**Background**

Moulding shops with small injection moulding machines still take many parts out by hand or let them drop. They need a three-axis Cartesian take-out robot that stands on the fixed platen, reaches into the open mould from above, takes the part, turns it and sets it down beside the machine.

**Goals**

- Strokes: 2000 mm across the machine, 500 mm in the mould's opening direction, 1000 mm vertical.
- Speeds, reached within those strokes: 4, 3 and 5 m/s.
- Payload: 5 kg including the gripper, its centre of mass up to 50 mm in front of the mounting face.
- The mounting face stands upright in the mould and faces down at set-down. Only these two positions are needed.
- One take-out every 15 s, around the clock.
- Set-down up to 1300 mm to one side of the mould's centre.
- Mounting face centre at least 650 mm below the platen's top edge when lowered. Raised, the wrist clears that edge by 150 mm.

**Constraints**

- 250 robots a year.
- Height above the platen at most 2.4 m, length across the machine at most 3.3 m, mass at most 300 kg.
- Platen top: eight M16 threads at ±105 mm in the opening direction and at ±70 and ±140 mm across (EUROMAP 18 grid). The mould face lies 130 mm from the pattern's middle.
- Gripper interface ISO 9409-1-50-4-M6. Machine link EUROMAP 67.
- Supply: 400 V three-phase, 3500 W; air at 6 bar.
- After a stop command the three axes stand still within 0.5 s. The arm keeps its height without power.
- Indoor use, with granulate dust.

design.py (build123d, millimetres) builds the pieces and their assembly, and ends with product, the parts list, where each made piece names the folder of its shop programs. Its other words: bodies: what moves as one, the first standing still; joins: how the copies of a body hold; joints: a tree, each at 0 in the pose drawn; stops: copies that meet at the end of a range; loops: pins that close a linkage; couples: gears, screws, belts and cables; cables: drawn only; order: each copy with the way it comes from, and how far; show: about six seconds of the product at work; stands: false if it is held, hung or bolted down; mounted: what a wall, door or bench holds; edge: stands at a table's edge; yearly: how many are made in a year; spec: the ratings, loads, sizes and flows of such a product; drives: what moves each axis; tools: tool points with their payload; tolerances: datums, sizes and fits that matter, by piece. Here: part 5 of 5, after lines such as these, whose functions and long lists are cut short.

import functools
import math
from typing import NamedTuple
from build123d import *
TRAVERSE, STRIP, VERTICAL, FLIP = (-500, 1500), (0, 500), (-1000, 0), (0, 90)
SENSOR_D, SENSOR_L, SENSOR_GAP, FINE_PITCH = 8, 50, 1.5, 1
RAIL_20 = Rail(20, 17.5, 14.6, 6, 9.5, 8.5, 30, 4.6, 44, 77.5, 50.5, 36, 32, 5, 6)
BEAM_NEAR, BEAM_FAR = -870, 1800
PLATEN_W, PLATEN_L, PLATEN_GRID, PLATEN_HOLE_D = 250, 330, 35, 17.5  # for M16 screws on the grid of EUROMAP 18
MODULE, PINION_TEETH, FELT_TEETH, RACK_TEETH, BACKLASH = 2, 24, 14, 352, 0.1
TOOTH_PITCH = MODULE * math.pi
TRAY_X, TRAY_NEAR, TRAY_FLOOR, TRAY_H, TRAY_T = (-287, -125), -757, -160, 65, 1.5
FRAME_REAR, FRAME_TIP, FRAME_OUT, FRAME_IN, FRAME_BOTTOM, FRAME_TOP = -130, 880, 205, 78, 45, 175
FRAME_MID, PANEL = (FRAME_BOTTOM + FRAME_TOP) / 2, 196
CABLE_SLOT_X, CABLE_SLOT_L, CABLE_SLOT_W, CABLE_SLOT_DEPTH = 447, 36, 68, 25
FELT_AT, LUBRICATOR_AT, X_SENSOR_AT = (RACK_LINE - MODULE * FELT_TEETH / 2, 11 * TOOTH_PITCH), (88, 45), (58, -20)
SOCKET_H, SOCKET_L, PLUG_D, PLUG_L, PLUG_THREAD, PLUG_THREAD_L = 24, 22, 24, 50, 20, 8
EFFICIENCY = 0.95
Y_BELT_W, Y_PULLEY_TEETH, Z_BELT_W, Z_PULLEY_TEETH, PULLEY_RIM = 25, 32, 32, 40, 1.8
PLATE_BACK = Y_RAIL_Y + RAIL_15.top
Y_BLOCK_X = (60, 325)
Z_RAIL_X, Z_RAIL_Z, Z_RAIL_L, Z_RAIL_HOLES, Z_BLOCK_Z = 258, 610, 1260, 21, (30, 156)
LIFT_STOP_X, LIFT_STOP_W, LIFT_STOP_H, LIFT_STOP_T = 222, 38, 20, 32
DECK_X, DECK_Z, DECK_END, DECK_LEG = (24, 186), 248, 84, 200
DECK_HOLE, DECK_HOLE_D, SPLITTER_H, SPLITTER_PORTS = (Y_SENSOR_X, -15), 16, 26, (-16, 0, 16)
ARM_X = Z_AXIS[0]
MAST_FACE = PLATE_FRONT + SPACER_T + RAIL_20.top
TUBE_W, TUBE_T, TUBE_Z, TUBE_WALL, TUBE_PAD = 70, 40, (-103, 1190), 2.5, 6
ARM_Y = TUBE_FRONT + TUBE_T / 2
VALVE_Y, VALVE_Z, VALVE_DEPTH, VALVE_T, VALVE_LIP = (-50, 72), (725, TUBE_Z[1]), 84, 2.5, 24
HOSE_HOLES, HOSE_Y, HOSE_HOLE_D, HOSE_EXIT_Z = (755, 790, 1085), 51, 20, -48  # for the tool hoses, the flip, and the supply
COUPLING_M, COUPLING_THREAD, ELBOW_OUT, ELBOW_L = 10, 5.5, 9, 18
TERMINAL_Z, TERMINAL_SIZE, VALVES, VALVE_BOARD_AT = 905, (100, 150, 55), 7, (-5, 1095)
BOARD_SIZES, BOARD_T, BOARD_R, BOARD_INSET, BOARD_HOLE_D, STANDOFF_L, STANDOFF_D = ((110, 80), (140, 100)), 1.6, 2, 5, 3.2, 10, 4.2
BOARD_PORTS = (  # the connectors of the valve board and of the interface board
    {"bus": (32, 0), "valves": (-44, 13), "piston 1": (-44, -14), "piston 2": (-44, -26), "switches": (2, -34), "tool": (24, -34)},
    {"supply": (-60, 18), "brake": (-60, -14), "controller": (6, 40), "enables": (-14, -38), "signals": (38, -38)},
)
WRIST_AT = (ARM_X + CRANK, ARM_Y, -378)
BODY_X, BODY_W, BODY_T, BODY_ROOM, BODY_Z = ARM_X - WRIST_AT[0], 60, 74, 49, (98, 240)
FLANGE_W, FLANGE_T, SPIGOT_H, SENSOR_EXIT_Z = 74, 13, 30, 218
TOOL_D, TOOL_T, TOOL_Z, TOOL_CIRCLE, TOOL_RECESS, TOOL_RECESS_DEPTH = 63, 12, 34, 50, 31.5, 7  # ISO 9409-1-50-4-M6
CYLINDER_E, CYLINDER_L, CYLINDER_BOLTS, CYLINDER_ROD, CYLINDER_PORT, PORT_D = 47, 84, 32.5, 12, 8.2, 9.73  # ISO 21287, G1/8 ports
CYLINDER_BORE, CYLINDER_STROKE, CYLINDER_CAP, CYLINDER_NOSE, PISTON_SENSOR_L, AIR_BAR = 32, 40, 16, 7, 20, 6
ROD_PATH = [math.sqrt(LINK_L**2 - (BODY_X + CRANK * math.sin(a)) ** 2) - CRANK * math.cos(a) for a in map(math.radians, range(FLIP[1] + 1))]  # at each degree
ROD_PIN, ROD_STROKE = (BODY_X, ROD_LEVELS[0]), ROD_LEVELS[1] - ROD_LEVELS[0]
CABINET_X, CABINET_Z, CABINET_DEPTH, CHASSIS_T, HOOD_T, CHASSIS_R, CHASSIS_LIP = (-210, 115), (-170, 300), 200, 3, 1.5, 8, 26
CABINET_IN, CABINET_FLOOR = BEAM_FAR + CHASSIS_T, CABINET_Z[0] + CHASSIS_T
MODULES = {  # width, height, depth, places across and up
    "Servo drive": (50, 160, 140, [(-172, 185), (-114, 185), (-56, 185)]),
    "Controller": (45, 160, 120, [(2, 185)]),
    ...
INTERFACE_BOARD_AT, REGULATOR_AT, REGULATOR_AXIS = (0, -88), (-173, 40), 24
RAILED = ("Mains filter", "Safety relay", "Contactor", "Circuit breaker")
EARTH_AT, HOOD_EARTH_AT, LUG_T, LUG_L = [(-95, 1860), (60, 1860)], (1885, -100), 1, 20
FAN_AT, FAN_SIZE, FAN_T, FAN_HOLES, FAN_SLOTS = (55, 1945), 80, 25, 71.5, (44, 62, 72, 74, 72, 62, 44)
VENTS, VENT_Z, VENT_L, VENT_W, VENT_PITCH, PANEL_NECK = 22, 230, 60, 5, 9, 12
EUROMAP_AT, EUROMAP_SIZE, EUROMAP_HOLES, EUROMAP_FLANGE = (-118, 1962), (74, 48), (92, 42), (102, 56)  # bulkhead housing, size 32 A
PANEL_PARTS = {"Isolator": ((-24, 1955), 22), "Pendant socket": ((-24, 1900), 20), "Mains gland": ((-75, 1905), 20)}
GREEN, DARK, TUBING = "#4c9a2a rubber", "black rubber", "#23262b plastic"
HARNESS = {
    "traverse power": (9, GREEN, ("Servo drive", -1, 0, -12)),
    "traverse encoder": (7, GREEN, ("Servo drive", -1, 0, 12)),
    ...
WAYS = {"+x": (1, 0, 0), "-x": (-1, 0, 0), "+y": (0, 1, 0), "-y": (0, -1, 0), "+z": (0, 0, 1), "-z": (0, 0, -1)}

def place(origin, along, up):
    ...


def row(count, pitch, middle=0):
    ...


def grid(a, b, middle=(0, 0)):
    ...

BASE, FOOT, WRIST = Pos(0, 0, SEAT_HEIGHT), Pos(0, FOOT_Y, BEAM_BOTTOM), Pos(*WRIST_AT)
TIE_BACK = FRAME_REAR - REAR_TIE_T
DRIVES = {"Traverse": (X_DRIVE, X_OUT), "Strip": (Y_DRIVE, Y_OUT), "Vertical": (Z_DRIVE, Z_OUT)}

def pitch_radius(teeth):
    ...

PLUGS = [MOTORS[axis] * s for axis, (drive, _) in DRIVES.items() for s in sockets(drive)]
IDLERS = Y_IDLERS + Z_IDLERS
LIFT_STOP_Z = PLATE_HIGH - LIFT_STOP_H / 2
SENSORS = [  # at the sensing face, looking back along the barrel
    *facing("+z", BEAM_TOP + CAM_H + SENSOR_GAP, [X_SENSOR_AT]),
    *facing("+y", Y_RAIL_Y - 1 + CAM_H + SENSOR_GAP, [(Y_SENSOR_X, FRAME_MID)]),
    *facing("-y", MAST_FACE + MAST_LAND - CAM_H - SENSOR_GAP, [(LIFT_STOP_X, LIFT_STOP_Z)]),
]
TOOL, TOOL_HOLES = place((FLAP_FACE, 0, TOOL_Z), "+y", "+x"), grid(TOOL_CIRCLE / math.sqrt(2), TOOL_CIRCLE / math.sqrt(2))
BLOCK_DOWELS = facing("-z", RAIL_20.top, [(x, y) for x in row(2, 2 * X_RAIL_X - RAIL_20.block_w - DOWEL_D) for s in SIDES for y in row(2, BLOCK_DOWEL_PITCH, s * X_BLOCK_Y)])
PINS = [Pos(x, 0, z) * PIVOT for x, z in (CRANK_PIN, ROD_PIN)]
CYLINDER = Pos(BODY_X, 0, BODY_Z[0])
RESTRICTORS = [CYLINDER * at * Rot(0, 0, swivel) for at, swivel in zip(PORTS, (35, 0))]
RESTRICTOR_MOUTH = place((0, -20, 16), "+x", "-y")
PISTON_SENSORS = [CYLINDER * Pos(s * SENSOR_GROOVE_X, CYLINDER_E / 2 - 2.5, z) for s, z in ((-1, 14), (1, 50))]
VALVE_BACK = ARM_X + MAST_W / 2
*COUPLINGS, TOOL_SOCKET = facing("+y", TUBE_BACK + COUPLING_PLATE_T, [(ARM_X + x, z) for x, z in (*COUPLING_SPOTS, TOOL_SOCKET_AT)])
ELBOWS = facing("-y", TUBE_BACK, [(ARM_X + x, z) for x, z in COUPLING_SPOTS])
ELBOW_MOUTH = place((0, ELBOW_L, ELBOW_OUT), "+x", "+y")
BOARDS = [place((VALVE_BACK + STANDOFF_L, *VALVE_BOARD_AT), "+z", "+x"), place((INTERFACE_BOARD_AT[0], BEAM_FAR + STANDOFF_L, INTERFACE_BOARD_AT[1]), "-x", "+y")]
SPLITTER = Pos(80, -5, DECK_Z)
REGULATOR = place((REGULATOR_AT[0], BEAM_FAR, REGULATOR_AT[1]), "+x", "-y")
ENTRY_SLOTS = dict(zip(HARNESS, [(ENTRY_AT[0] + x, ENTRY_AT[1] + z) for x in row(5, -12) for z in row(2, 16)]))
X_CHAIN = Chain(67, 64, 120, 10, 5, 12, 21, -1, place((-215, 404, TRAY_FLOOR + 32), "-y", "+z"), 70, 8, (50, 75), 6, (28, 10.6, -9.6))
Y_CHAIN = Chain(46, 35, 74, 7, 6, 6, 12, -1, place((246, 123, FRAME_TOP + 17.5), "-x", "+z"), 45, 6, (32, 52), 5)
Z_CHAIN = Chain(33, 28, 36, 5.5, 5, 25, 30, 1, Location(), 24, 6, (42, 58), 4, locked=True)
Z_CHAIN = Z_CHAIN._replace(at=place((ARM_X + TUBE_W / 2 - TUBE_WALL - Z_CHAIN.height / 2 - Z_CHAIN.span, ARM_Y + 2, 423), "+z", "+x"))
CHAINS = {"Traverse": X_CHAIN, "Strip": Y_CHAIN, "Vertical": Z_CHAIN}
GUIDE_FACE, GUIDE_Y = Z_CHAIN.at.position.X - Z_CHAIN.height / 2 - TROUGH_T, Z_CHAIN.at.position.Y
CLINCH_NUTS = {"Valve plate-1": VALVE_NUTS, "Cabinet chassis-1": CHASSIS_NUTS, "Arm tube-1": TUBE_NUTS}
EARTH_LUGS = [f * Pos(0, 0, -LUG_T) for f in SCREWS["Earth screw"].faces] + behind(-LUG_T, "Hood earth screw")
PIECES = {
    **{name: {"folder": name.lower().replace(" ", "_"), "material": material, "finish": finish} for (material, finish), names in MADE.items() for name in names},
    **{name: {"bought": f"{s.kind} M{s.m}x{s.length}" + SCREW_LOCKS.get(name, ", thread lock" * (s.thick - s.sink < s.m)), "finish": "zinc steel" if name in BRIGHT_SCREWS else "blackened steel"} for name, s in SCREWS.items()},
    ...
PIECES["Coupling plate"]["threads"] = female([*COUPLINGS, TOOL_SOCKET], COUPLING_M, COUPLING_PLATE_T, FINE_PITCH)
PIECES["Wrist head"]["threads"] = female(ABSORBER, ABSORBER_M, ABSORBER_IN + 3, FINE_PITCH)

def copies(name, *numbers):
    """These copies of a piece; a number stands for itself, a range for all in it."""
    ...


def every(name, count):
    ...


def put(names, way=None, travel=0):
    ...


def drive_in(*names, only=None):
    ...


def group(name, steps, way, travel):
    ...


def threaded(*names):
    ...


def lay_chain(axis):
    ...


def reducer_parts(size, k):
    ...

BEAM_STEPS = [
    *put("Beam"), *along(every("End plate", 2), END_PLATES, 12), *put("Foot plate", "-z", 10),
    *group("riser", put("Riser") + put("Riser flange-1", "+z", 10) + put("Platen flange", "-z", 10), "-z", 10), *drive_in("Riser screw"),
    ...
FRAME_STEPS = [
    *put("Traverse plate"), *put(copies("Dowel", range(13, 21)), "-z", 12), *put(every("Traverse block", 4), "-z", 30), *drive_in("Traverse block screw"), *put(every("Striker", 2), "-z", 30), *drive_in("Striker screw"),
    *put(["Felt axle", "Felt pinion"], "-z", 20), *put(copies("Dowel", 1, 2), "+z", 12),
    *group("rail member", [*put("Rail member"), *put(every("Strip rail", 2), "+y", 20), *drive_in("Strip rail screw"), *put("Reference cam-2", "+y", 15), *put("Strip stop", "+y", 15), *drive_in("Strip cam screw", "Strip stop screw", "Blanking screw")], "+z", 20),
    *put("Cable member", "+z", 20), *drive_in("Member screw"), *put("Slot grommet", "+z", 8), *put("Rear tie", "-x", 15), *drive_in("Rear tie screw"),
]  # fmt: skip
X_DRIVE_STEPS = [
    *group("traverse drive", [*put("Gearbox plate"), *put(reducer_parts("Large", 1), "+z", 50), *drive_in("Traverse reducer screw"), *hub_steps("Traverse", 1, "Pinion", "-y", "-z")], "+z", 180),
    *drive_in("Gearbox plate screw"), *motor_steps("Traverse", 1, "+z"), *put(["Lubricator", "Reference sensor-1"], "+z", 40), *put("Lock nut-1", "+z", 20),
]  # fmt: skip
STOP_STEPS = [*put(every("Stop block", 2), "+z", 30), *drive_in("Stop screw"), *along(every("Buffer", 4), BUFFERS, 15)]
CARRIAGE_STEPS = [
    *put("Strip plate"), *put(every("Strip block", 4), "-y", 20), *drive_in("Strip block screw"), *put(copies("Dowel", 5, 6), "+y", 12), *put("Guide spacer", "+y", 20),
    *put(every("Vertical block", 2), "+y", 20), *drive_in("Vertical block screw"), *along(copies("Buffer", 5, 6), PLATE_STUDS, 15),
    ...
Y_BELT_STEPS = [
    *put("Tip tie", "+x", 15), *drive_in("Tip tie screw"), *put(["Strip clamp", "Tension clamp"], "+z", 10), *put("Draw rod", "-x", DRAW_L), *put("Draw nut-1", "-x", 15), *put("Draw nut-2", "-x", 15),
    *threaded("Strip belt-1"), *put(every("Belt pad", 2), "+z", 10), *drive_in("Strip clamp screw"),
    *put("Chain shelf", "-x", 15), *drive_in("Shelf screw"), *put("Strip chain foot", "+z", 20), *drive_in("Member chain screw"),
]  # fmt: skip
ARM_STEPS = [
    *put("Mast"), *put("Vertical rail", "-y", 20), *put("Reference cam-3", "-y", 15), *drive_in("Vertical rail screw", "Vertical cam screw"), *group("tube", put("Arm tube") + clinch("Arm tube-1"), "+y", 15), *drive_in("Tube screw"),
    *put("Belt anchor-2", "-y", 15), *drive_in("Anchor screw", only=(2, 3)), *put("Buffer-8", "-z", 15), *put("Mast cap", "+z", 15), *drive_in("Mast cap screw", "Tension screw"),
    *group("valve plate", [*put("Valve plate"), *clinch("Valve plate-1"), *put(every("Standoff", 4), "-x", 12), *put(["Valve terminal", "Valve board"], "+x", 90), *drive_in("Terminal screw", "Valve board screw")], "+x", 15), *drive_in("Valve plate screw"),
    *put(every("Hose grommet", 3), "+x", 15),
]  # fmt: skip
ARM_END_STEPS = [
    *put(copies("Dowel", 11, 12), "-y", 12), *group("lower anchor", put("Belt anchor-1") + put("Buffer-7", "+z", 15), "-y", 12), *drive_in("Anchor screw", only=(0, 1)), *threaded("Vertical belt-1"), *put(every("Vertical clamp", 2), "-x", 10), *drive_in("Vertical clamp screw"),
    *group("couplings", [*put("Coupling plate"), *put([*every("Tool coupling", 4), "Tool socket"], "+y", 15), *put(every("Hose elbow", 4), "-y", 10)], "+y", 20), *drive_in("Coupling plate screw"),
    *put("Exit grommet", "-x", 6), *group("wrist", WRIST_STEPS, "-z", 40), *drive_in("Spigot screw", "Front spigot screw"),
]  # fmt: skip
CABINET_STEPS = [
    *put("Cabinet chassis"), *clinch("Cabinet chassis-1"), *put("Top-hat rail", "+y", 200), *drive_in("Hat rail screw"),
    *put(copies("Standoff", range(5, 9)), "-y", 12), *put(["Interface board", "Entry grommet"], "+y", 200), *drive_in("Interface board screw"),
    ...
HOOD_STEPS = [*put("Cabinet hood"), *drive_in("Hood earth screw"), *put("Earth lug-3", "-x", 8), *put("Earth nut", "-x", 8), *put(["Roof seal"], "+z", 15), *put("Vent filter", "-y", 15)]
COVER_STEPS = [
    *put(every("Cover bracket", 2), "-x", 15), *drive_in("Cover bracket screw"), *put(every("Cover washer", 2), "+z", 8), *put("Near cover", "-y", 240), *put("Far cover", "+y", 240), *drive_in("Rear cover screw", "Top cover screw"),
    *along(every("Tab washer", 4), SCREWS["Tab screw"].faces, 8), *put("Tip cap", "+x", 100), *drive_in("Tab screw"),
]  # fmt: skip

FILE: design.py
ORDER = [
    *BEAM_STEPS, *group("frame", FRAME_STEPS, "-y", 1100), *STOP_STEPS, *X_DRIVE_STEPS,
    *group("carriage", CARRIAGE_STEPS, "+x", 900), *Y_BELT_STEPS, *threaded("Strip belt loop-1"),
    *group("arm", ARM_STEPS, "+z", 560), *ARM_END_STEPS, *threaded("Vertical belt loop-1"),
    *put("Traverse chain foot", "+z", 70), *drive_in("Tray chain screw"), *lay_chain("Traverse"), *drive_in("Shelf chain screw"),
    *lay_chain("Strip"), *drive_in("Hanger chain screw"), *lay_chain("Vertical"), *drive_in("Tube chain screw"), *put("Arm cover", "+x", 100), *drive_in("Arm cover screw"),
    *group("cabinet", CABINET_STEPS, "+y", 20), *drive_in("Cabinet screw"), *group("hood", HOOD_STEPS, "+y", 210), *drive_in("Hood screw"), *put(every("Corner guard", 4), "+y", 40), *put("Fan filter", "-z", 15),
    *COVER_STEPS, *put("Beam cap", "-y", 15), *drive_in("Beam cap screw"),
]  # fmt: skip


# ---------------------------------------------------------------- bodies and joints
def placed(steps):
    return [name for step in steps for name in (placed(step["steps"]) if "group" in step else step["put"]) if name[0] != "@"]


def world(point):
    return Vector(point) + BASE.position


def joint(name, kind, on, where, axis, **more):
    """Each joint moves the body of its own name, unless another is given."""
    return {"name": name, "type": kind, "on": on, "moves": name, "at": world(where.position), "axis": WAYS.get(axis, axis), **more}


def link_body(axis, k):
    return f"{axis.lower()} chain {k + 1}"


def link_owner(axis, k):
    """The body that carries this link: a locking bracket makes the last one part of the moving end."""
    return link_body(axis, k) if k < CHAINS[axis].links - CHAINS[axis].locked else CHAIN_ENDS[axis][1]


def closing_hinge(chain):
    """The pin that closes a chain's loop: at its moving end or, if that is locked, in the part that stays in the trough."""
    return chain.straight // 3 if chain.locked else chain.links


def chain_hinges(axis):
    """For each free link: its number, the body that it is hinged on, that hinge's number, and its sense."""
    chain, closing = CHAINS[axis], closing_hinge(CHAINS[axis])
    from_foot = [(k, link_body(axis, k - 1) if k else CHAIN_ENDS[axis][0], k, -1) for k in range(closing)]
    return from_foot + [(k, link_owner(axis, k + 1), k + 1, 1) for k in reversed(range(closing, chain.links - 1))]


def chain_loop(axis):
    chain, k = CHAINS[axis], closing_hinge(CHAINS[axis])
    return {"between": [link_body(axis, k - 1), link_owner(axis, k)], "at": world(chain.places()[k].position), "axis": Plane(chain.at).y_dir}


CHAIN_ENDS = {"Traverse": ("beam", "frame"), "Strip": ("frame", "carriage"), "Vertical": ("carriage", "arm")}
HUBS = {"Traverse": ("Large", 1, "Pinion-1", "frame"), "Strip": ("Small", 1, "Strip pulley-1", "carriage"), "Vertical": ("Large", 2, "Vertical pulley-1", "carriage")}
SMALL_BODIES = {
    **{f"{axis.lower()} rotor": [f"{axis} rotor-1", f"{size} reducer input-{n}", f"{axis} hub screw-1"] for axis, (size, n, *_) in HUBS.items()},
    **{f"{axis.lower()} output": [f"{size} reducer output-{n}", hub, f"Key-{k}", f"End washer-{k}", f"{axis} shaft screw-1"] for k, (axis, (size, n, hub, _)) in enumerate(HUBS.items(), 1)},
    **{f"idler {k}": [f"Idler-{k}", *copies("Idler outer ring", 2 * k - 1, 2 * k)] for k in range(1, 5)},
    **{link_body(axis, k): [f"{axis} chain link-{k + 1}"] for axis in CHAINS for k, *_ in chain_hinges(axis)},
    "felt wheel": ["Felt pinion-1"],
    "flap": ["Flap-1", "Tool plate-1", "Pivot shaft-1", *copies("Dowel", 9, 10), "Link pin-1", *every("Clip", 2), *every("Pivot inner ring", 2), *every("Tool plate screw", 2)],
    "piston": ["Piston rod-1", "Rod eye-1", "Guide pin-1"],
    "near roller": ["Guide roller-1"],
    "far roller": ["Guide roller-2"],
    "near link": ["Link-1"],
    "far link": ["Link-2"],
}
LINKS = {
    "beam": ["Beam-1"],
    "frame": placed(FRAME_STEPS + X_DRIVE_STEPS + Y_BELT_STEPS + COVER_STEPS + drive_in("Shelf chain screw")) + ["Traverse chain head-1"],
    "carriage": placed(CARRIAGE_STEPS + drive_in("Hanger chain screw")) + ["Strip belt loop-1", "Vertical belt loop-1", "Strip chain head-1"],
    "arm": placed(ARM_STEPS + ARM_END_STEPS + drive_in("Tube chain screw", "Arm cover screw")) + ["Vertical chain head-1", f"Vertical chain link-{Z_CHAIN.links}", "Arm cover-1"],
}
BODIES = {**{link: [c for c in names if not any(c in body for body in SMALL_BODIES.values())] for link, names in LINKS.items()}, **SMALL_BODIES}

JOINTS = [
    joint("traverse", "slide", "beam", Pos(0, 0, RAIL_20.top), "+y", moves="frame", range=TRAVERSE),
    joint("strip", "slide", "frame", Pos(sum(Y_BLOCK_X) / 2, PLATE_BACK, FRAME_MID), "+x", moves="carriage", range=STRIP),
    joint("vertical", "slide", "carriage", Pos(Z_RAIL_X, MAST_FACE, sum(Z_BLOCK_Z) / 2), "+z", moves="arm", range=VERTICAL),
    joint("flip", "hinge", "arm", WRIST, "+y", moves="flap", range=FLIP),
    joint("piston", "slide", "arm", WRIST * CYLINDER, "+z", range=(0, ROD_STROKE)),
    *[joint(name, "hinge", "flap", WRIST * PINS[0], "+y") for name in ("near link", "far link")],
    *[joint(name, "hinge", "piston", WRIST * PINS[1], "+y") for name in ("near roller", "far roller")],
    *[joint(f"{axis.lower()} {part}", "hinge", HUBS[axis][3], out, Plane(out).z_dir) for axis, (_, out) in DRIVES.items() for part in ("output", "rotor")],
    *[joint(f"idler {k}", "hinge", "carriage", p, "+y") for k, p in enumerate(IDLERS, 1)],
    joint("felt wheel", "hinge", "frame", Pos(*FELT_AT), "-z"),
    *[
        joint(link_body(axis, k), "hinge", on, chain.places()[n], Plane(chain.at).y_dir * sense, range=(-chain.bends()[n], chain.stop - chain.bends()[n]), limp=True)
        for axis, chain in CHAINS.items()
        for k, on, n, sense in chain_hinges(axis)
    ],
]
LOOPS = [
    *[{"between": [name, "piston"], "at": world((WRIST * PINS[1]).position), "axis": WAYS["+y"]} for name in ("near link", "far link")],
    *map(chain_loop, CHAINS),
]
COUPLES = [
    {"follows": "traverse output", "drive": "traverse", "ratio": 360 / (PINION_TEETH * TOOTH_PITCH), "between": ["Pinion-1", "Rack-1"]},
    {"follows": "felt wheel", "drive": "traverse", "ratio": 360 / (FELT_TEETH * TOOTH_PITCH), "between": ["Felt pinion-1", "Rack-1"]},
    *[{"follows": f"idler {k}", "drive": axis.lower(), "between": [f"Idler-{k}", f"{axis} belt-1"], "friction": True} for k, axis in enumerate(("Strip", "Strip", "Vertical", "Vertical"), 1)],
    *[{"follows": f"{axis.lower()} output", "drive": f"idler {k}", "between": [f"{axis} pulley-1", f"Idler-{k}"], "belt": f"{axis} belt loop-1", "crossed": True} for axis, k in (("Strip", 1), ("Vertical", 3))],
    *[{"follows": f"{axis.lower()} rotor", "drive": f"{axis.lower()} output", "ratio": DRIVES[axis][0].ratio, "between": reducer_parts(size, n)[1:], "unit": True} for axis, (size, n, *_) in HUBS.items()],
]
JOINS = [
    *[[name, "Beam-1", "weld"] for name in ("End plate-1", "End plate-2", "Foot plate-1")],
    *[[name, "Riser-1", "weld"] for name in ("Riser flange-1", "Platen flange-1")],
    *[[f"Standoff-{k}", "Valve plate-1" if k < 5 else "Cabinet chassis-1", "press"] for k in range(1, 9)],
    *[[f"Clinch nut-{k}", sheet, "press"] for k, sheet in enumerate((sheet for sheet, nuts in CLINCH_NUTS.items() for _ in nuts), 1)],
    *[[f"{name}-1", "Top-hat rail-1", "clamp"] for name in RAILED],
    *[[f"Dowel-{k}", host, "press"] for k, host in enumerate(["Traverse plate-1"] * 2 + ["Strip plate-1"] * 4 + ["Wrist head-1"] * 2 + ["Flap-1"] * 2 + ["Mast-1"] * 2 + ["Traverse plate-1"] * len(BLOCK_DOWELS), 1)],
    *[[f"Idler outer ring-{k}", f"Idler-{(k + 1) // 2}", "press"] for k in range(1, 9)],
    *[[f"Pivot outer ring-{k}", cheek, "press"] for k, cheek in enumerate(("Near cheek-1", "Far cheek-1"), 1)],
    *[[f"{size} reducer input-{n}", f"{axis} rotor-1", "clamp"] for axis, (size, n, *_) in HUBS.items()],
    *[[name, "Link pin-1", "snap"] for name in every("Clip", 2)],
    *[[name, "Cylinder-1", "clamp"] for name in every("Piston sensor", 2)],
    *[[name, "Cabinet hood-1", "glue"] for name in (*every("Corner guard", 4), "Roof seal-1", "Vent filter-1")],
    ["Fan filter-1", "Cabinet chassis-1", "glue"],
    *[[name, "Pivot shaft-1", "press"] for name in ("Flap-1", *every("Pivot inner ring", 2))],
    ["Link pin-1", "Flap-1", "press"],
    ["Guide pin-1", "Rod eye-1", "press"],
    *[[name, "Valve plate-1", "press"] for name in every("Hose grommet", 3)],
    ["Exit grommet-1", "Arm tube-1", "press"],
    ["Slot grommet-1", "Cable member-1", "press"],
    ["Entry grommet-1", "Cabinet chassis-1", "press"],
    ["Deck grommet-1", "Deck-1", "press"],
]
END_STOPS = [
    *[{"joint": "traverse", "at": end, "between": [f"Striker-{k}", f"Buffer-{2 * k}"]} for k, end in enumerate(TRAVERSE, 1)],
    *[{"joint": "strip", "at": end, "between": pair} for end, pair in zip(STRIP, (["Buffer-5", "Strip stop-1"], ["Buffer-6", "Tip tie-1"]))],
    *[{"joint": "vertical", "at": end, "between": pair} for end, pair in zip(VERTICAL, (["Buffer-8", "Lift stop-1"], ["Buffer-7", "Guide spacer-1"]))],
    *[{"joint": "flip", "at": end, "between": pair} for end, pair in zip(FLIP, (["Flap-1", "Stop pad-1"], ["Flap-1", "Stop collar-1"]))],
]


def servo(axis, radius, speed):
    drive = DRIVES[axis][0]
    newtons = round(drive.torque * drive.ratio * EFFICIENCY * 1000 / radius)
    return {"joint": axis.lower(), "by": [f"{axis} motor-1", f"{axis} rotor-1"], "rated": newtons, "peak": round(drive.overload * newtons), "speed": speed, "brake": axis == "Vertical"}


CYLINDER_PUSH = AIR_BAR / 10 * math.pi * CYLINDER_BORE**2 / 4
CRANK_LEVERS = [math.degrees(b - a) for a, b in zip(ROD_PATH, ROD_PATH[1:])]  # greatest with the flap up, where the toggle holds the tool against the arm's acceleration
AXIS_DRIVES = [
    servo("Traverse", MODULE * PINION_TEETH / 2, 4000),
    servo("Strip", pitch_radius(Y_PULLEY_TEETH), 3000),
    servo("Vertical", pitch_radius(Z_PULLEY_TEETH), 5000),
    {"joint": "flip", "by": ["Cylinder-1", "Piston rod-1"], "rated": round(CYLINDER_PUSH * min(CRANK_LEVERS) / 1000, 1), "peak": round(CYLINDER_PUSH * max(CRANK_LEVERS) / 1000, 1), "speed": 250},
]


# ---------------------------------------------------------------- show
def stroke(x, y, z, flip):
    move = {"flip": flip}
    for (axis, chain), count in zip(CHAINS.items(), (x, y, z)):
        travel = 2 * chain.pitch * count
        move |= {axis.lower(): travel, **{link_body(axis, k): chain.bends(travel)[n] - chain.bends()[n] for k, _, n, _ in chain_hinges(axis)}}
    return {"move": move, "seconds": 0.1, "steady": True}


def cycle(*poses):
    steps = []
    for a, b in zip(poses, poses[1:]):
        count = max(abs(q - p) for p, q in zip(a[:3], b[:3]))
        steps += [stroke(*(round(p + (q - p) * k / count) for p, q in zip(a, b))) for k in range(1, count + 1)]
    return steps


SHOW = cycle((0, 0, 0, 0), (8, 2, 0, 0), (8, 2, -11, 0), (8, 4, -11, 0), (8, 2, -11, 0), (8, 2, 0, 0), (-1, 2, 0, 90), (-1, 2, -8, 90), (0, 0, 0, 0))

# ---------------------------------------------------------------- cables
# Rails: 400 V three-phase, 10 A: gland, isolator, breaker, filter, contactor, three servo drives (10 A peak each, 1.5 mm2 to the motors).
#        24 V, 10 A: power supply to controller, fan and safety relay, through that to the interface board, and from the controller
#        through the bus cable to the valve board. Earth: from the isolator to the chassis, from there to the hood; the motors by their cables.
#        Air, 6 bar: lockable shut-off valve and filter regulator to the valve terminal, from there to the flip cylinder and the four tool couplings.
# Each motor has a power and an encoder cable to its drive. The vertical brake is switched by the interface board, through two cores
# of that motor's power cable. Reference sensors go to the controller; valves, vacuum switches, piston sensors and the tool's socket
# to the valve board. The controller lets the mould close only when the vacuum switches or the gripper's sensors report the moulding.
# Stop, category 1: the pendant's button and the machine's stop and guard circuits open the safety relay. Its instant contacts start the
# drives' quick stop (the traverse takes 0.31 s from full speed, the others less) and cut the flip valve's own 24 V core in the bus cable, so
# that the valve shuts in the cylinder's air; the vacuum stays and holds the moulding. The controller sets the brake at standstill. After 0.5 s
# the delayed contacts drop the brake's supply, the drives' torque and the contactor. If the mains fail, the drives stop on their own link.
X_SLOTS, Y_SLOTS = dict(zip(HARNESS, row(10, -9.6))), dict(zip(list(HARNESS)[3:], row(7, -8.5)))
WIRING_Y, DUCT_Z = BEAM_FAR + 175, 85


def via(body, *points):
    """Points on a body, each (x, y, z, the way the cable runs there)."""
    return [[body, world(p[:3]), Vector(WAYS[p[3]] if isinstance(p[3], str) else p[3]).normalized()] for p in points]


def mouth(place, way=1):
    """The end of a cable at a plug or fitting: leaving it (1) or going in (-1)."""
    return (*place.position, Plane(place).z_dir * way)


def in_chain(axis, across):
    chain, (fixed, moving) = CHAINS[axis], CHAIN_ENDS[axis]
    stations = [(fixed, chain.at, -chain.holes[1]), *[(link_owner(axis, k), p, chain.pitch / 2) for k, p in enumerate(chain.places()[:-1])], (moving, chain.places()[-1], chain.holes[1])]
    return [point for body, p, x in stations for point in via(body, (*(p * Pos(x, across, 0)).position, Plane(p).x_dir))]


def terminal(name, end, k=0, across=0):
    """On the step at a module's lower (-1) or upper (1) end."""
    _, h, depth, spots = MODULES[name]
    return Vector(spots[k][0] + across, CABINET_IN + depth - 10, spots[k][1] + end * (h / 2 - 7))


def to_frame(name):
    """From the cabinet along the tray and through the traverse chain."""
    d, _, source = HARNESS[name]
    x, (ex, ez), lying = X_CHAIN.at.position.X + X_SLOTS[name], ENTRY_SLOTS[name], TRAY_FLOOR + d / 2
    if source:
        start = terminal(*source)
        head = [(*start, "+y"), (start.X, WIRING_Y - 8, start.Z - 40, "-z"), ((start.X + ex) / 2, WIRING_Y - 12, -50, (ex - start.X, 0, -150)), (ex, BEAM_FAR + 70, ez, "-y"), (ex, BEAM_FAR - 10, ez, "-y")]
    else:
        head = [mouth(REGULATOR * place((-32, 0, REGULATOR_AXIS), "+y", "-x")), (x - 8, BEAM_FAR - 28, -10, "-z"), (x, BEAM_FAR - 110, lying + 20, (0, -1, -0.3))]
    return via("beam", *head, (x, BEAM_FAR - 250, lying, "-y"), (x, X_CHAIN.at.position.Y + 260, lying, "-y")) + in_chain("Traverse", X_SLOTS[name])


def to_carriage(name):
    """On through the cable member and the strip chain."""
    x, y = X_CHAIN.at.position.X + X_SLOTS[name], Y_CHAIN.at.position.Y - Y_SLOTS[name]
    turn = [(x, y + x - TIE_BACK + 8, DUCT_Z - 3, "+y"), (TIE_BACK - 8, y, DUCT_Z, "+x")]
    duct = [(CABLE_SLOT_X - 60, y, DUCT_Z, "+x"), (CABLE_SLOT_X + 2, y, FRAME_TOP - 28, "+z"), (CABLE_SLOT_X - 34, y, FRAME_TOP + 22, "-x")]
    return to_frame(name) + via("frame", *turn, *duct) + in_chain("Strip", Y_SLOTS[name])


def to_arm(name, across):
    y, (x, _, z) = Y_CHAIN.at.position.Y - Y_SLOTS[name], Z_CHAIN.at.position
    return to_carriage(name) + via("carriage", (120, y, 325, "-z"), (158, 104 - across, 280, (1, -0.7, 0)), (182, 72 - across, 294, (-0.2, -1, 0.8)), (x + 2, GUIDE_Y - across, z - 75, "+z")) + in_chain("Vertical", across)


def plug(k):
    return mouth(PLUGS[k] * Pos(0, 0, PLUG_L), -1)


def sensor_lead(k, way=1):
    return mouth(SENSORS[k] * Pos(0, 0, SENSOR_L), way)


def splitter_port(k):
    return mouth(SPLITTER * Pos(0, SPLITTER_PORTS[k], SPLITTER_H), -1)


def board_port(k, port, way=1):
    return mouth(BOARDS[k] * Pos(*BOARD_PORTS[k][port], BOARD_T + 8), way)


def into_the_tube(y, z, lane):
    """From the valve box through a grommet, and down."""
    return [(VALVE_BACK + 1, y, z, "-x"), (VALVE_BACK - 6, y, z, "-x"), (lane, y, z - 45, "-z")]


def valve_port(y, end):
    return (VALVE_BACK + VALVE_T + 17, y, TERMINAL_Z + end * (TERMINAL_SIZE[1] / 2 - 14), "-z")


def flip_hose(k):
    end, y, lane = WRIST * RESTRICTORS[k] * RESTRICTOR_MOUTH, row(2, 6.5, HOSE_Y)[k], ARM_X - 14
    outside = [(ARM_X - TUBE_W / 2 + 1, y, HOSE_EXIT_Z + 2, "-x"), (ARM_X - TUBE_W / 2 - 24, y, HOSE_EXIT_Z - 35, "-z"), mouth(end * Pos(0, 0, 35), -1), mouth(end, -1)]
    return via("arm", valve_port(y - 10, -1), *into_the_tube(y, HOSE_HOLES[1] + 2, lane), (lane, y, HOSE_EXIT_Z + 26, "-z"), *outside)


def down_the_tube(y, z, lane, end):
    """To a fitting on the back of the coupling plate; the hoses hang slack enough to draw the plate out."""
    return [*into_the_tube(y, z, lane), (end.position.X, end.position.Y, z - 200, "-z"), mouth(end * Pos(0, 0, 60), -1), mouth(end, -1)]


def tool_hose(k):
    y, z = grid(6.5, 6.5, (HOSE_Y, HOSE_HOLES[0]))[k]
    return via("arm", valve_port(10 * k - 5, -1), (VALVE_BACK + 24, y - 6, z + 28, (0, 0.3, -1)), *down_the_tube(y, z, ARM_X + (3, -5, 11, 19)[k], ELBOWS[k] * ELBOW_MOUTH))


def tool_lead():
    end, z = TOOL_SOCKET * Pos(0, 0, -2 * COUPLING_THREAD), HOSE_HOLES[1] + 6.6
    box = [board_port(0, "tool"), (VALVE_BACK + 72, 40, 1070, "-z"), (VALVE_BACK + 58, HOSE_Y, z + 45, "-z")]
    return via("arm", *box, *down_the_tube(HOSE_Y, z, ARM_X, Pos(end.position + (0, -14, 16))), mouth(end))


def piston_lead(k):
    end, y, lane = (WRIST * PISTON_SENSORS[k] * Pos(0, 0, PISTON_SENSOR_L)).position, row(2, 3, HOSE_Y)[k], ARM_X - 24
    box = [board_port(0, f"piston {k + 1}"), (VALVE_BACK + 68, 25 + 4 * k, 1010, "-z"), (VALVE_BACK + 68, y, HOSE_HOLES[1] + 45, "-z")]
    tube = [*into_the_tube(y, HOSE_HOLES[1] - 4.5, lane), (lane, y, HOSE_EXIT_Z + 14, "-z"), (ARM_X - TUBE_W / 2 + 1, y, HOSE_EXIT_Z - 4, "-x")]
    wrist = [(ARM_X - TUBE_W / 2 - 14, y, HOSE_EXIT_Z - 20, "-z"), (ARM_X - TUBE_W / 2 - 13, y + ARM_Y - HOSE_Y, TUBE_Z[0] - 30, "-z"), (ARM_X - BODY_W / 2, y + ARM_Y - HOSE_Y, WRIST_AT[2] + SENSOR_EXIT_Z, "+x")]
    return via("arm", *box, *tube, *wrist, (end.X, end.Y, WRIST_AT[2] + BODY_Z[0] + CYLINDER_L + 4, "-z"), (*end, "-z"))


def wire(d, a, b, way_a="+y", way_b="-y"):
    """Inside the cabinet, in front of the modules."""
    middle, run = (Vector(a) + b) / 2, Vector(b) - a
    return {"d": d, "finish": "grey plastic", "through": via("beam", (*a, way_a), (middle.X, WIRING_Y + 8, middle.Z, (run.X, 0, run.Z)), (*b, way_b))}


def on_floor(at, z):
    return Vector(*at, CABINET_FLOOR + z)


def lug_end(k, way=1):
    return mouth(EARTH_LUGS[k] * place((0, LUG_L, 3), "+x", "+y"), way)


def interface(port):
    return Vector(board_port(1, port)[:3])


ROUTES = {
    "traverse power": to_frame("traverse power") + via("frame", (-166, 40, 108, "+z"), plug(0)),
    "traverse encoder": to_frame("traverse encoder") + via("frame", (-176, 50, 112, "+z"), plug(1)),
    "traverse sensor": to_frame("traverse sensor") + via("frame", (TIE_BACK - 8, 64, DUCT_Z, "+x"), (20, 64, DUCT_Z, "+x"), (56, 10, DUCT_Z + 8, "-y"), sensor_lead(0, -1)),
    "carriage sensors": to_carriage("carriage sensors") + via("carriage", (100, 70, 345, "-y"), splitter_port(2)),
    "strip power": to_carriage("strip power") + via("carriage", (112, 68, 362, "-y"), (92, -90, 325, "-y"), plug(2)),
    "strip encoder": to_carriage("strip encoder") + via("carriage", (122, 68, 366, "-y"), (112, -110, 325, "-y"), plug(3)),
    "vertical power": to_carriage("vertical power") + via("carriage", (120, 84, 386, "-y"), (122, 10, 395, "-y"), (160, -90, 385, (0.5, -1, 0)), plug(4)),
    "vertical encoder": to_carriage("vertical encoder") + via("carriage", (130, 90, 398, "-y"), (131, 10, 408, "-y"), (185, -105, 400, (1, -1, 0)), plug(5)),
    "bus": to_arm("bus", 6) + via("arm", (ARM_X + 16, 48, HOSE_HOLES[2] + 24, "-z"), (VALVE_BACK - 2, HOSE_Y - 4, HOSE_HOLES[2] - 1, "+x"), (VALVE_BACK + 8, HOSE_Y - 4, HOSE_HOLES[2] - 1, "+x"), (VALVE_BACK + 58, 20, 1100, (0, -1, 0.6)), board_port(0, "bus", -1)),
    "air": to_arm("air", -6) + via("arm", (ARM_X + 14, 57, HOSE_HOLES[2] + 26, "-z"), (VALVE_BACK - 2, HOSE_Y + 3.7, HOSE_HOLES[2] - 1, "+x"), (VALVE_BACK + 8, HOSE_Y + 3.7, HOSE_HOLES[2] - 1, "+x"), (VALVE_BACK + 38, 54, 1045, "-z"), valve_port(45, 1)),
}
ISOLATOR_TOP, EUROMAP_TOP, PENDANT_TOP = on_floor(PANEL_PARTS["Isolator"][0], 52), on_floor(EUROMAP_AT, 19.5), on_floor(PANEL_PARTS["Pendant socket"][0], PANEL_NECK - CHASSIS_T)
CABLES = [
    *[{"d": HARNESS[name][0], "finish": HARNESS[name][1], "through": route} for name, route in ROUTES.items()],
    {"d": 3.5, "finish": DARK, "through": via("carriage", sensor_lead(1), (*DECK_HOLE, 150, "+z"), (*DECK_HOLE, DECK_Z + 25, "+z"), (98, -10, DECK_Z + 52, "-x"), splitter_port(1))},
    {"d": 3.5, "finish": DARK, "through": via("carriage", sensor_lead(2), (LIFT_STOP_X, PLATE_BACK - 2, LIFT_STOP_Z, "-y"), (200, -94, 384, "-x"), (165, -62, 345, "+y"), (100, -24, 315, "-x"), splitter_port(0))},

    {"d": 4, "finish": "clear", "through": via("frame", (LUBRICATOR_AT[0] - 10, LUBRICATOR_AT[1], FRAME_BOTTOM + 9, "-x"), (5, FELT_AT[1], 72, "-x"), (*FELT_AT, FRAME_BOTTOM, "-z"))},
    {"d": 6, "finish": DARK, "through": via("arm", board_port(0, "valves"), (VALVE_BACK + 44, -22, 1025, "-z"), valve_port(-15, 1))},
    {"d": 5, "finish": DARK, "through": via("arm", board_port(0, "switches"), (VALVE_BACK + 42, 24, 1045, "-z"), valve_port(15, 1))},
    {"d": 3.5, "finish": DARK, "through": tool_lead()},
    *[{"d": 6, "finish": TUBING, "through": hose(k)} for hose, count in ((flip_hose, 2), (tool_hose, 4)) for k in range(count)],
    *[{"d": 2.5, "finish": DARK, "through": piston_lead(k)} for k in range(2)],
    {"d": 10, "finish": DARK, "through": via("beam", (*on_floor(PANEL_PARTS["Mains gland"][0], -80), "+z"), (*on_floor(PANEL_PARTS["Mains gland"][0], 60), "+z"), (*ISOLATOR_TOP + (-8, -8, 0), "-z"))},
    wire(6, ISOLATOR_TOP + (10, 10, 0), terminal("Circuit breaker", -1), "+z"),
    wire(6, terminal("Circuit breaker", 1), terminal("Mains filter", 1)),
    wire(6, terminal("Mains filter", -1, across=10), terminal("Contactor", -1)),
    wire(4, terminal("Mains filter", -1, across=-10), terminal("Power supply", -1)),
    *[wire(6, terminal("Contactor", 1, across=x), terminal("Servo drive", 1, k, -12)) for k, x in enumerate(row(3, 12))],
    *[wire(4, terminal("Controller", 1, across=x), terminal("Servo drive", 1, k, 12)) for k, x in enumerate(row(3, 10, -5))],
    *[wire(5, terminal("Servo drive", 1, k, 20), terminal("Servo drive", 1, k + 1)) for k in range(2)],  # the DC link
    wire(5, terminal("Servo drive", -1, 0), terminal("Braking resistor", 1, across=-12)),
    wire(3, terminal("Braking resistor", 1, across=12), terminal("Controller", -1, across=2)),
    wire(4, terminal("Power supply", 1, across=-15), terminal("Controller", 1, across=16)),
    wire(4, terminal("Power supply", 1), terminal("Safety relay", 1, across=9)),
    *[wire(3, terminal("Safety relay", 1, across=x), terminal("Servo drive", -1, k, 21)) for k, x in enumerate(row(3, 6, -3))],  # quick stop, and safe torque off
    wire(3, terminal("Safety relay", -1, across=16), terminal("Controller", -1, across=13)),  # the flip valve's 24 V
    wire(4, terminal("Safety relay", -1, across=3), interface("supply")),
    wire(3, terminal("Safety relay", -1, across=9), terminal("Contactor", -1, across=15)),
    {"d": 4, "finish": "grey plastic", "through": via("beam", (*PENDANT_TOP + (3, 0, 0), "+z"), (-15, 1922, -50, "+z"), (*terminal("Safety relay", -1, across=-3), "-y"))},
    {"d": 4, "finish": "grey plastic", "through": via("beam", (*PENDANT_TOP + (-3, 0, 0), "+z"), (-28, 1945, 20, "+z"), (*terminal("Controller", -1, across=-20), "-y"))},
    {"d": 4, "finish": "grey plastic", "through": via("beam", (*EUROMAP_TOP + (20, 0, 0), "+z"), (-55, 1940, -55, (1, -0.3, 1)), (*terminal("Safety relay", -1, across=-9), "-y"))},
    wire(4, terminal("Controller", -1, across=17), interface("controller")),
    wire(3, interface("brake"), terminal("Servo drive", -1, 2)),
    {"d": 8, "finish": "grey plastic", "through": via("beam", (*EUROMAP_TOP, "+z"), (-95, 1930, -75, (1, -1, 0)), (-25, 1872, -85, (1, -1, -0.5)), board_port(1, "enables", -1))},
    {"d": 6, "finish": "grey plastic", "through": via("beam", (*EUROMAP_TOP + (-12, -10, 0), "+z"), (-108, 1915, -85, (0.6, -1, 0)), (-55, 1862, -108, (0.8, -1, -0.4)), board_port(1, "signals", -1))},
    *[wire(2, on_floor((FAN_AT[0] + x, FAN_AT[1] + 37), FAN_T), terminal("Power supply", -1, across=x), "+z") for x in (18, 23)],
    {"d": 3, "finish": "#8fb31d plastic", "through": via("beam", lug_end(0), (-92, 1908, CABINET_FLOOR + 22, (0, 1, 1)), (-66, 1950, CABINET_FLOOR + 72, (1, 1, 0.3)), (*ISOLATOR_TOP + (-15, 12, 0), "-z"))},  # from the isolator's earth terminal
    {"d": 3, "finish": "#8fb31d plastic", "through": via("beam", lug_end(1), (72, 1893, CABINET_FLOOR + 10, "+x"), (100, 1888, CABINET_FLOOR + 20, (1, 0, 1)), lug_end(2, -1))},  # the hood's own earth
]

product = {
    "name": "15 cartesian take-out robot for injection moulding machines",
    "yearly": 250,
    "pieces": PIECES,
    "bodies": BODIES,
    "joins": JOINS,
    "joints": JOINTS,
    "loops": LOOPS,
    "couples": COUPLES,
    "stops": END_STOPS,
    "drives": AXIS_DRIVES,
    "tools": [{"on": "Tool plate-1", "at": world((WRIST * TOOL * Pos(0, 0, TOOL_T)).position), "payload_kg": 5}],
    "cables": CABLES,
    "order": ORDER,
    "show": SHOW,
    "tolerances": {"together": [["Traverse plate", "Rail member"], ["Strip plate", "Guide spacer"], ["Strip plate", "Drive housing"], ["Mast", "Belt anchor"], ["Flap", "Tool plate"]]},
    "stands": False,
    "mounted": ["Platen flange-1"],  # eight M16 screws hold it on the machine's fixed platen
    "edge": [1, 0, PLATEN_W / 2 + 5],  # the arm goes down past the platen, into the open mould
    "spec": {"grams": 255000, "volts": 400, "watts": 3500},
}
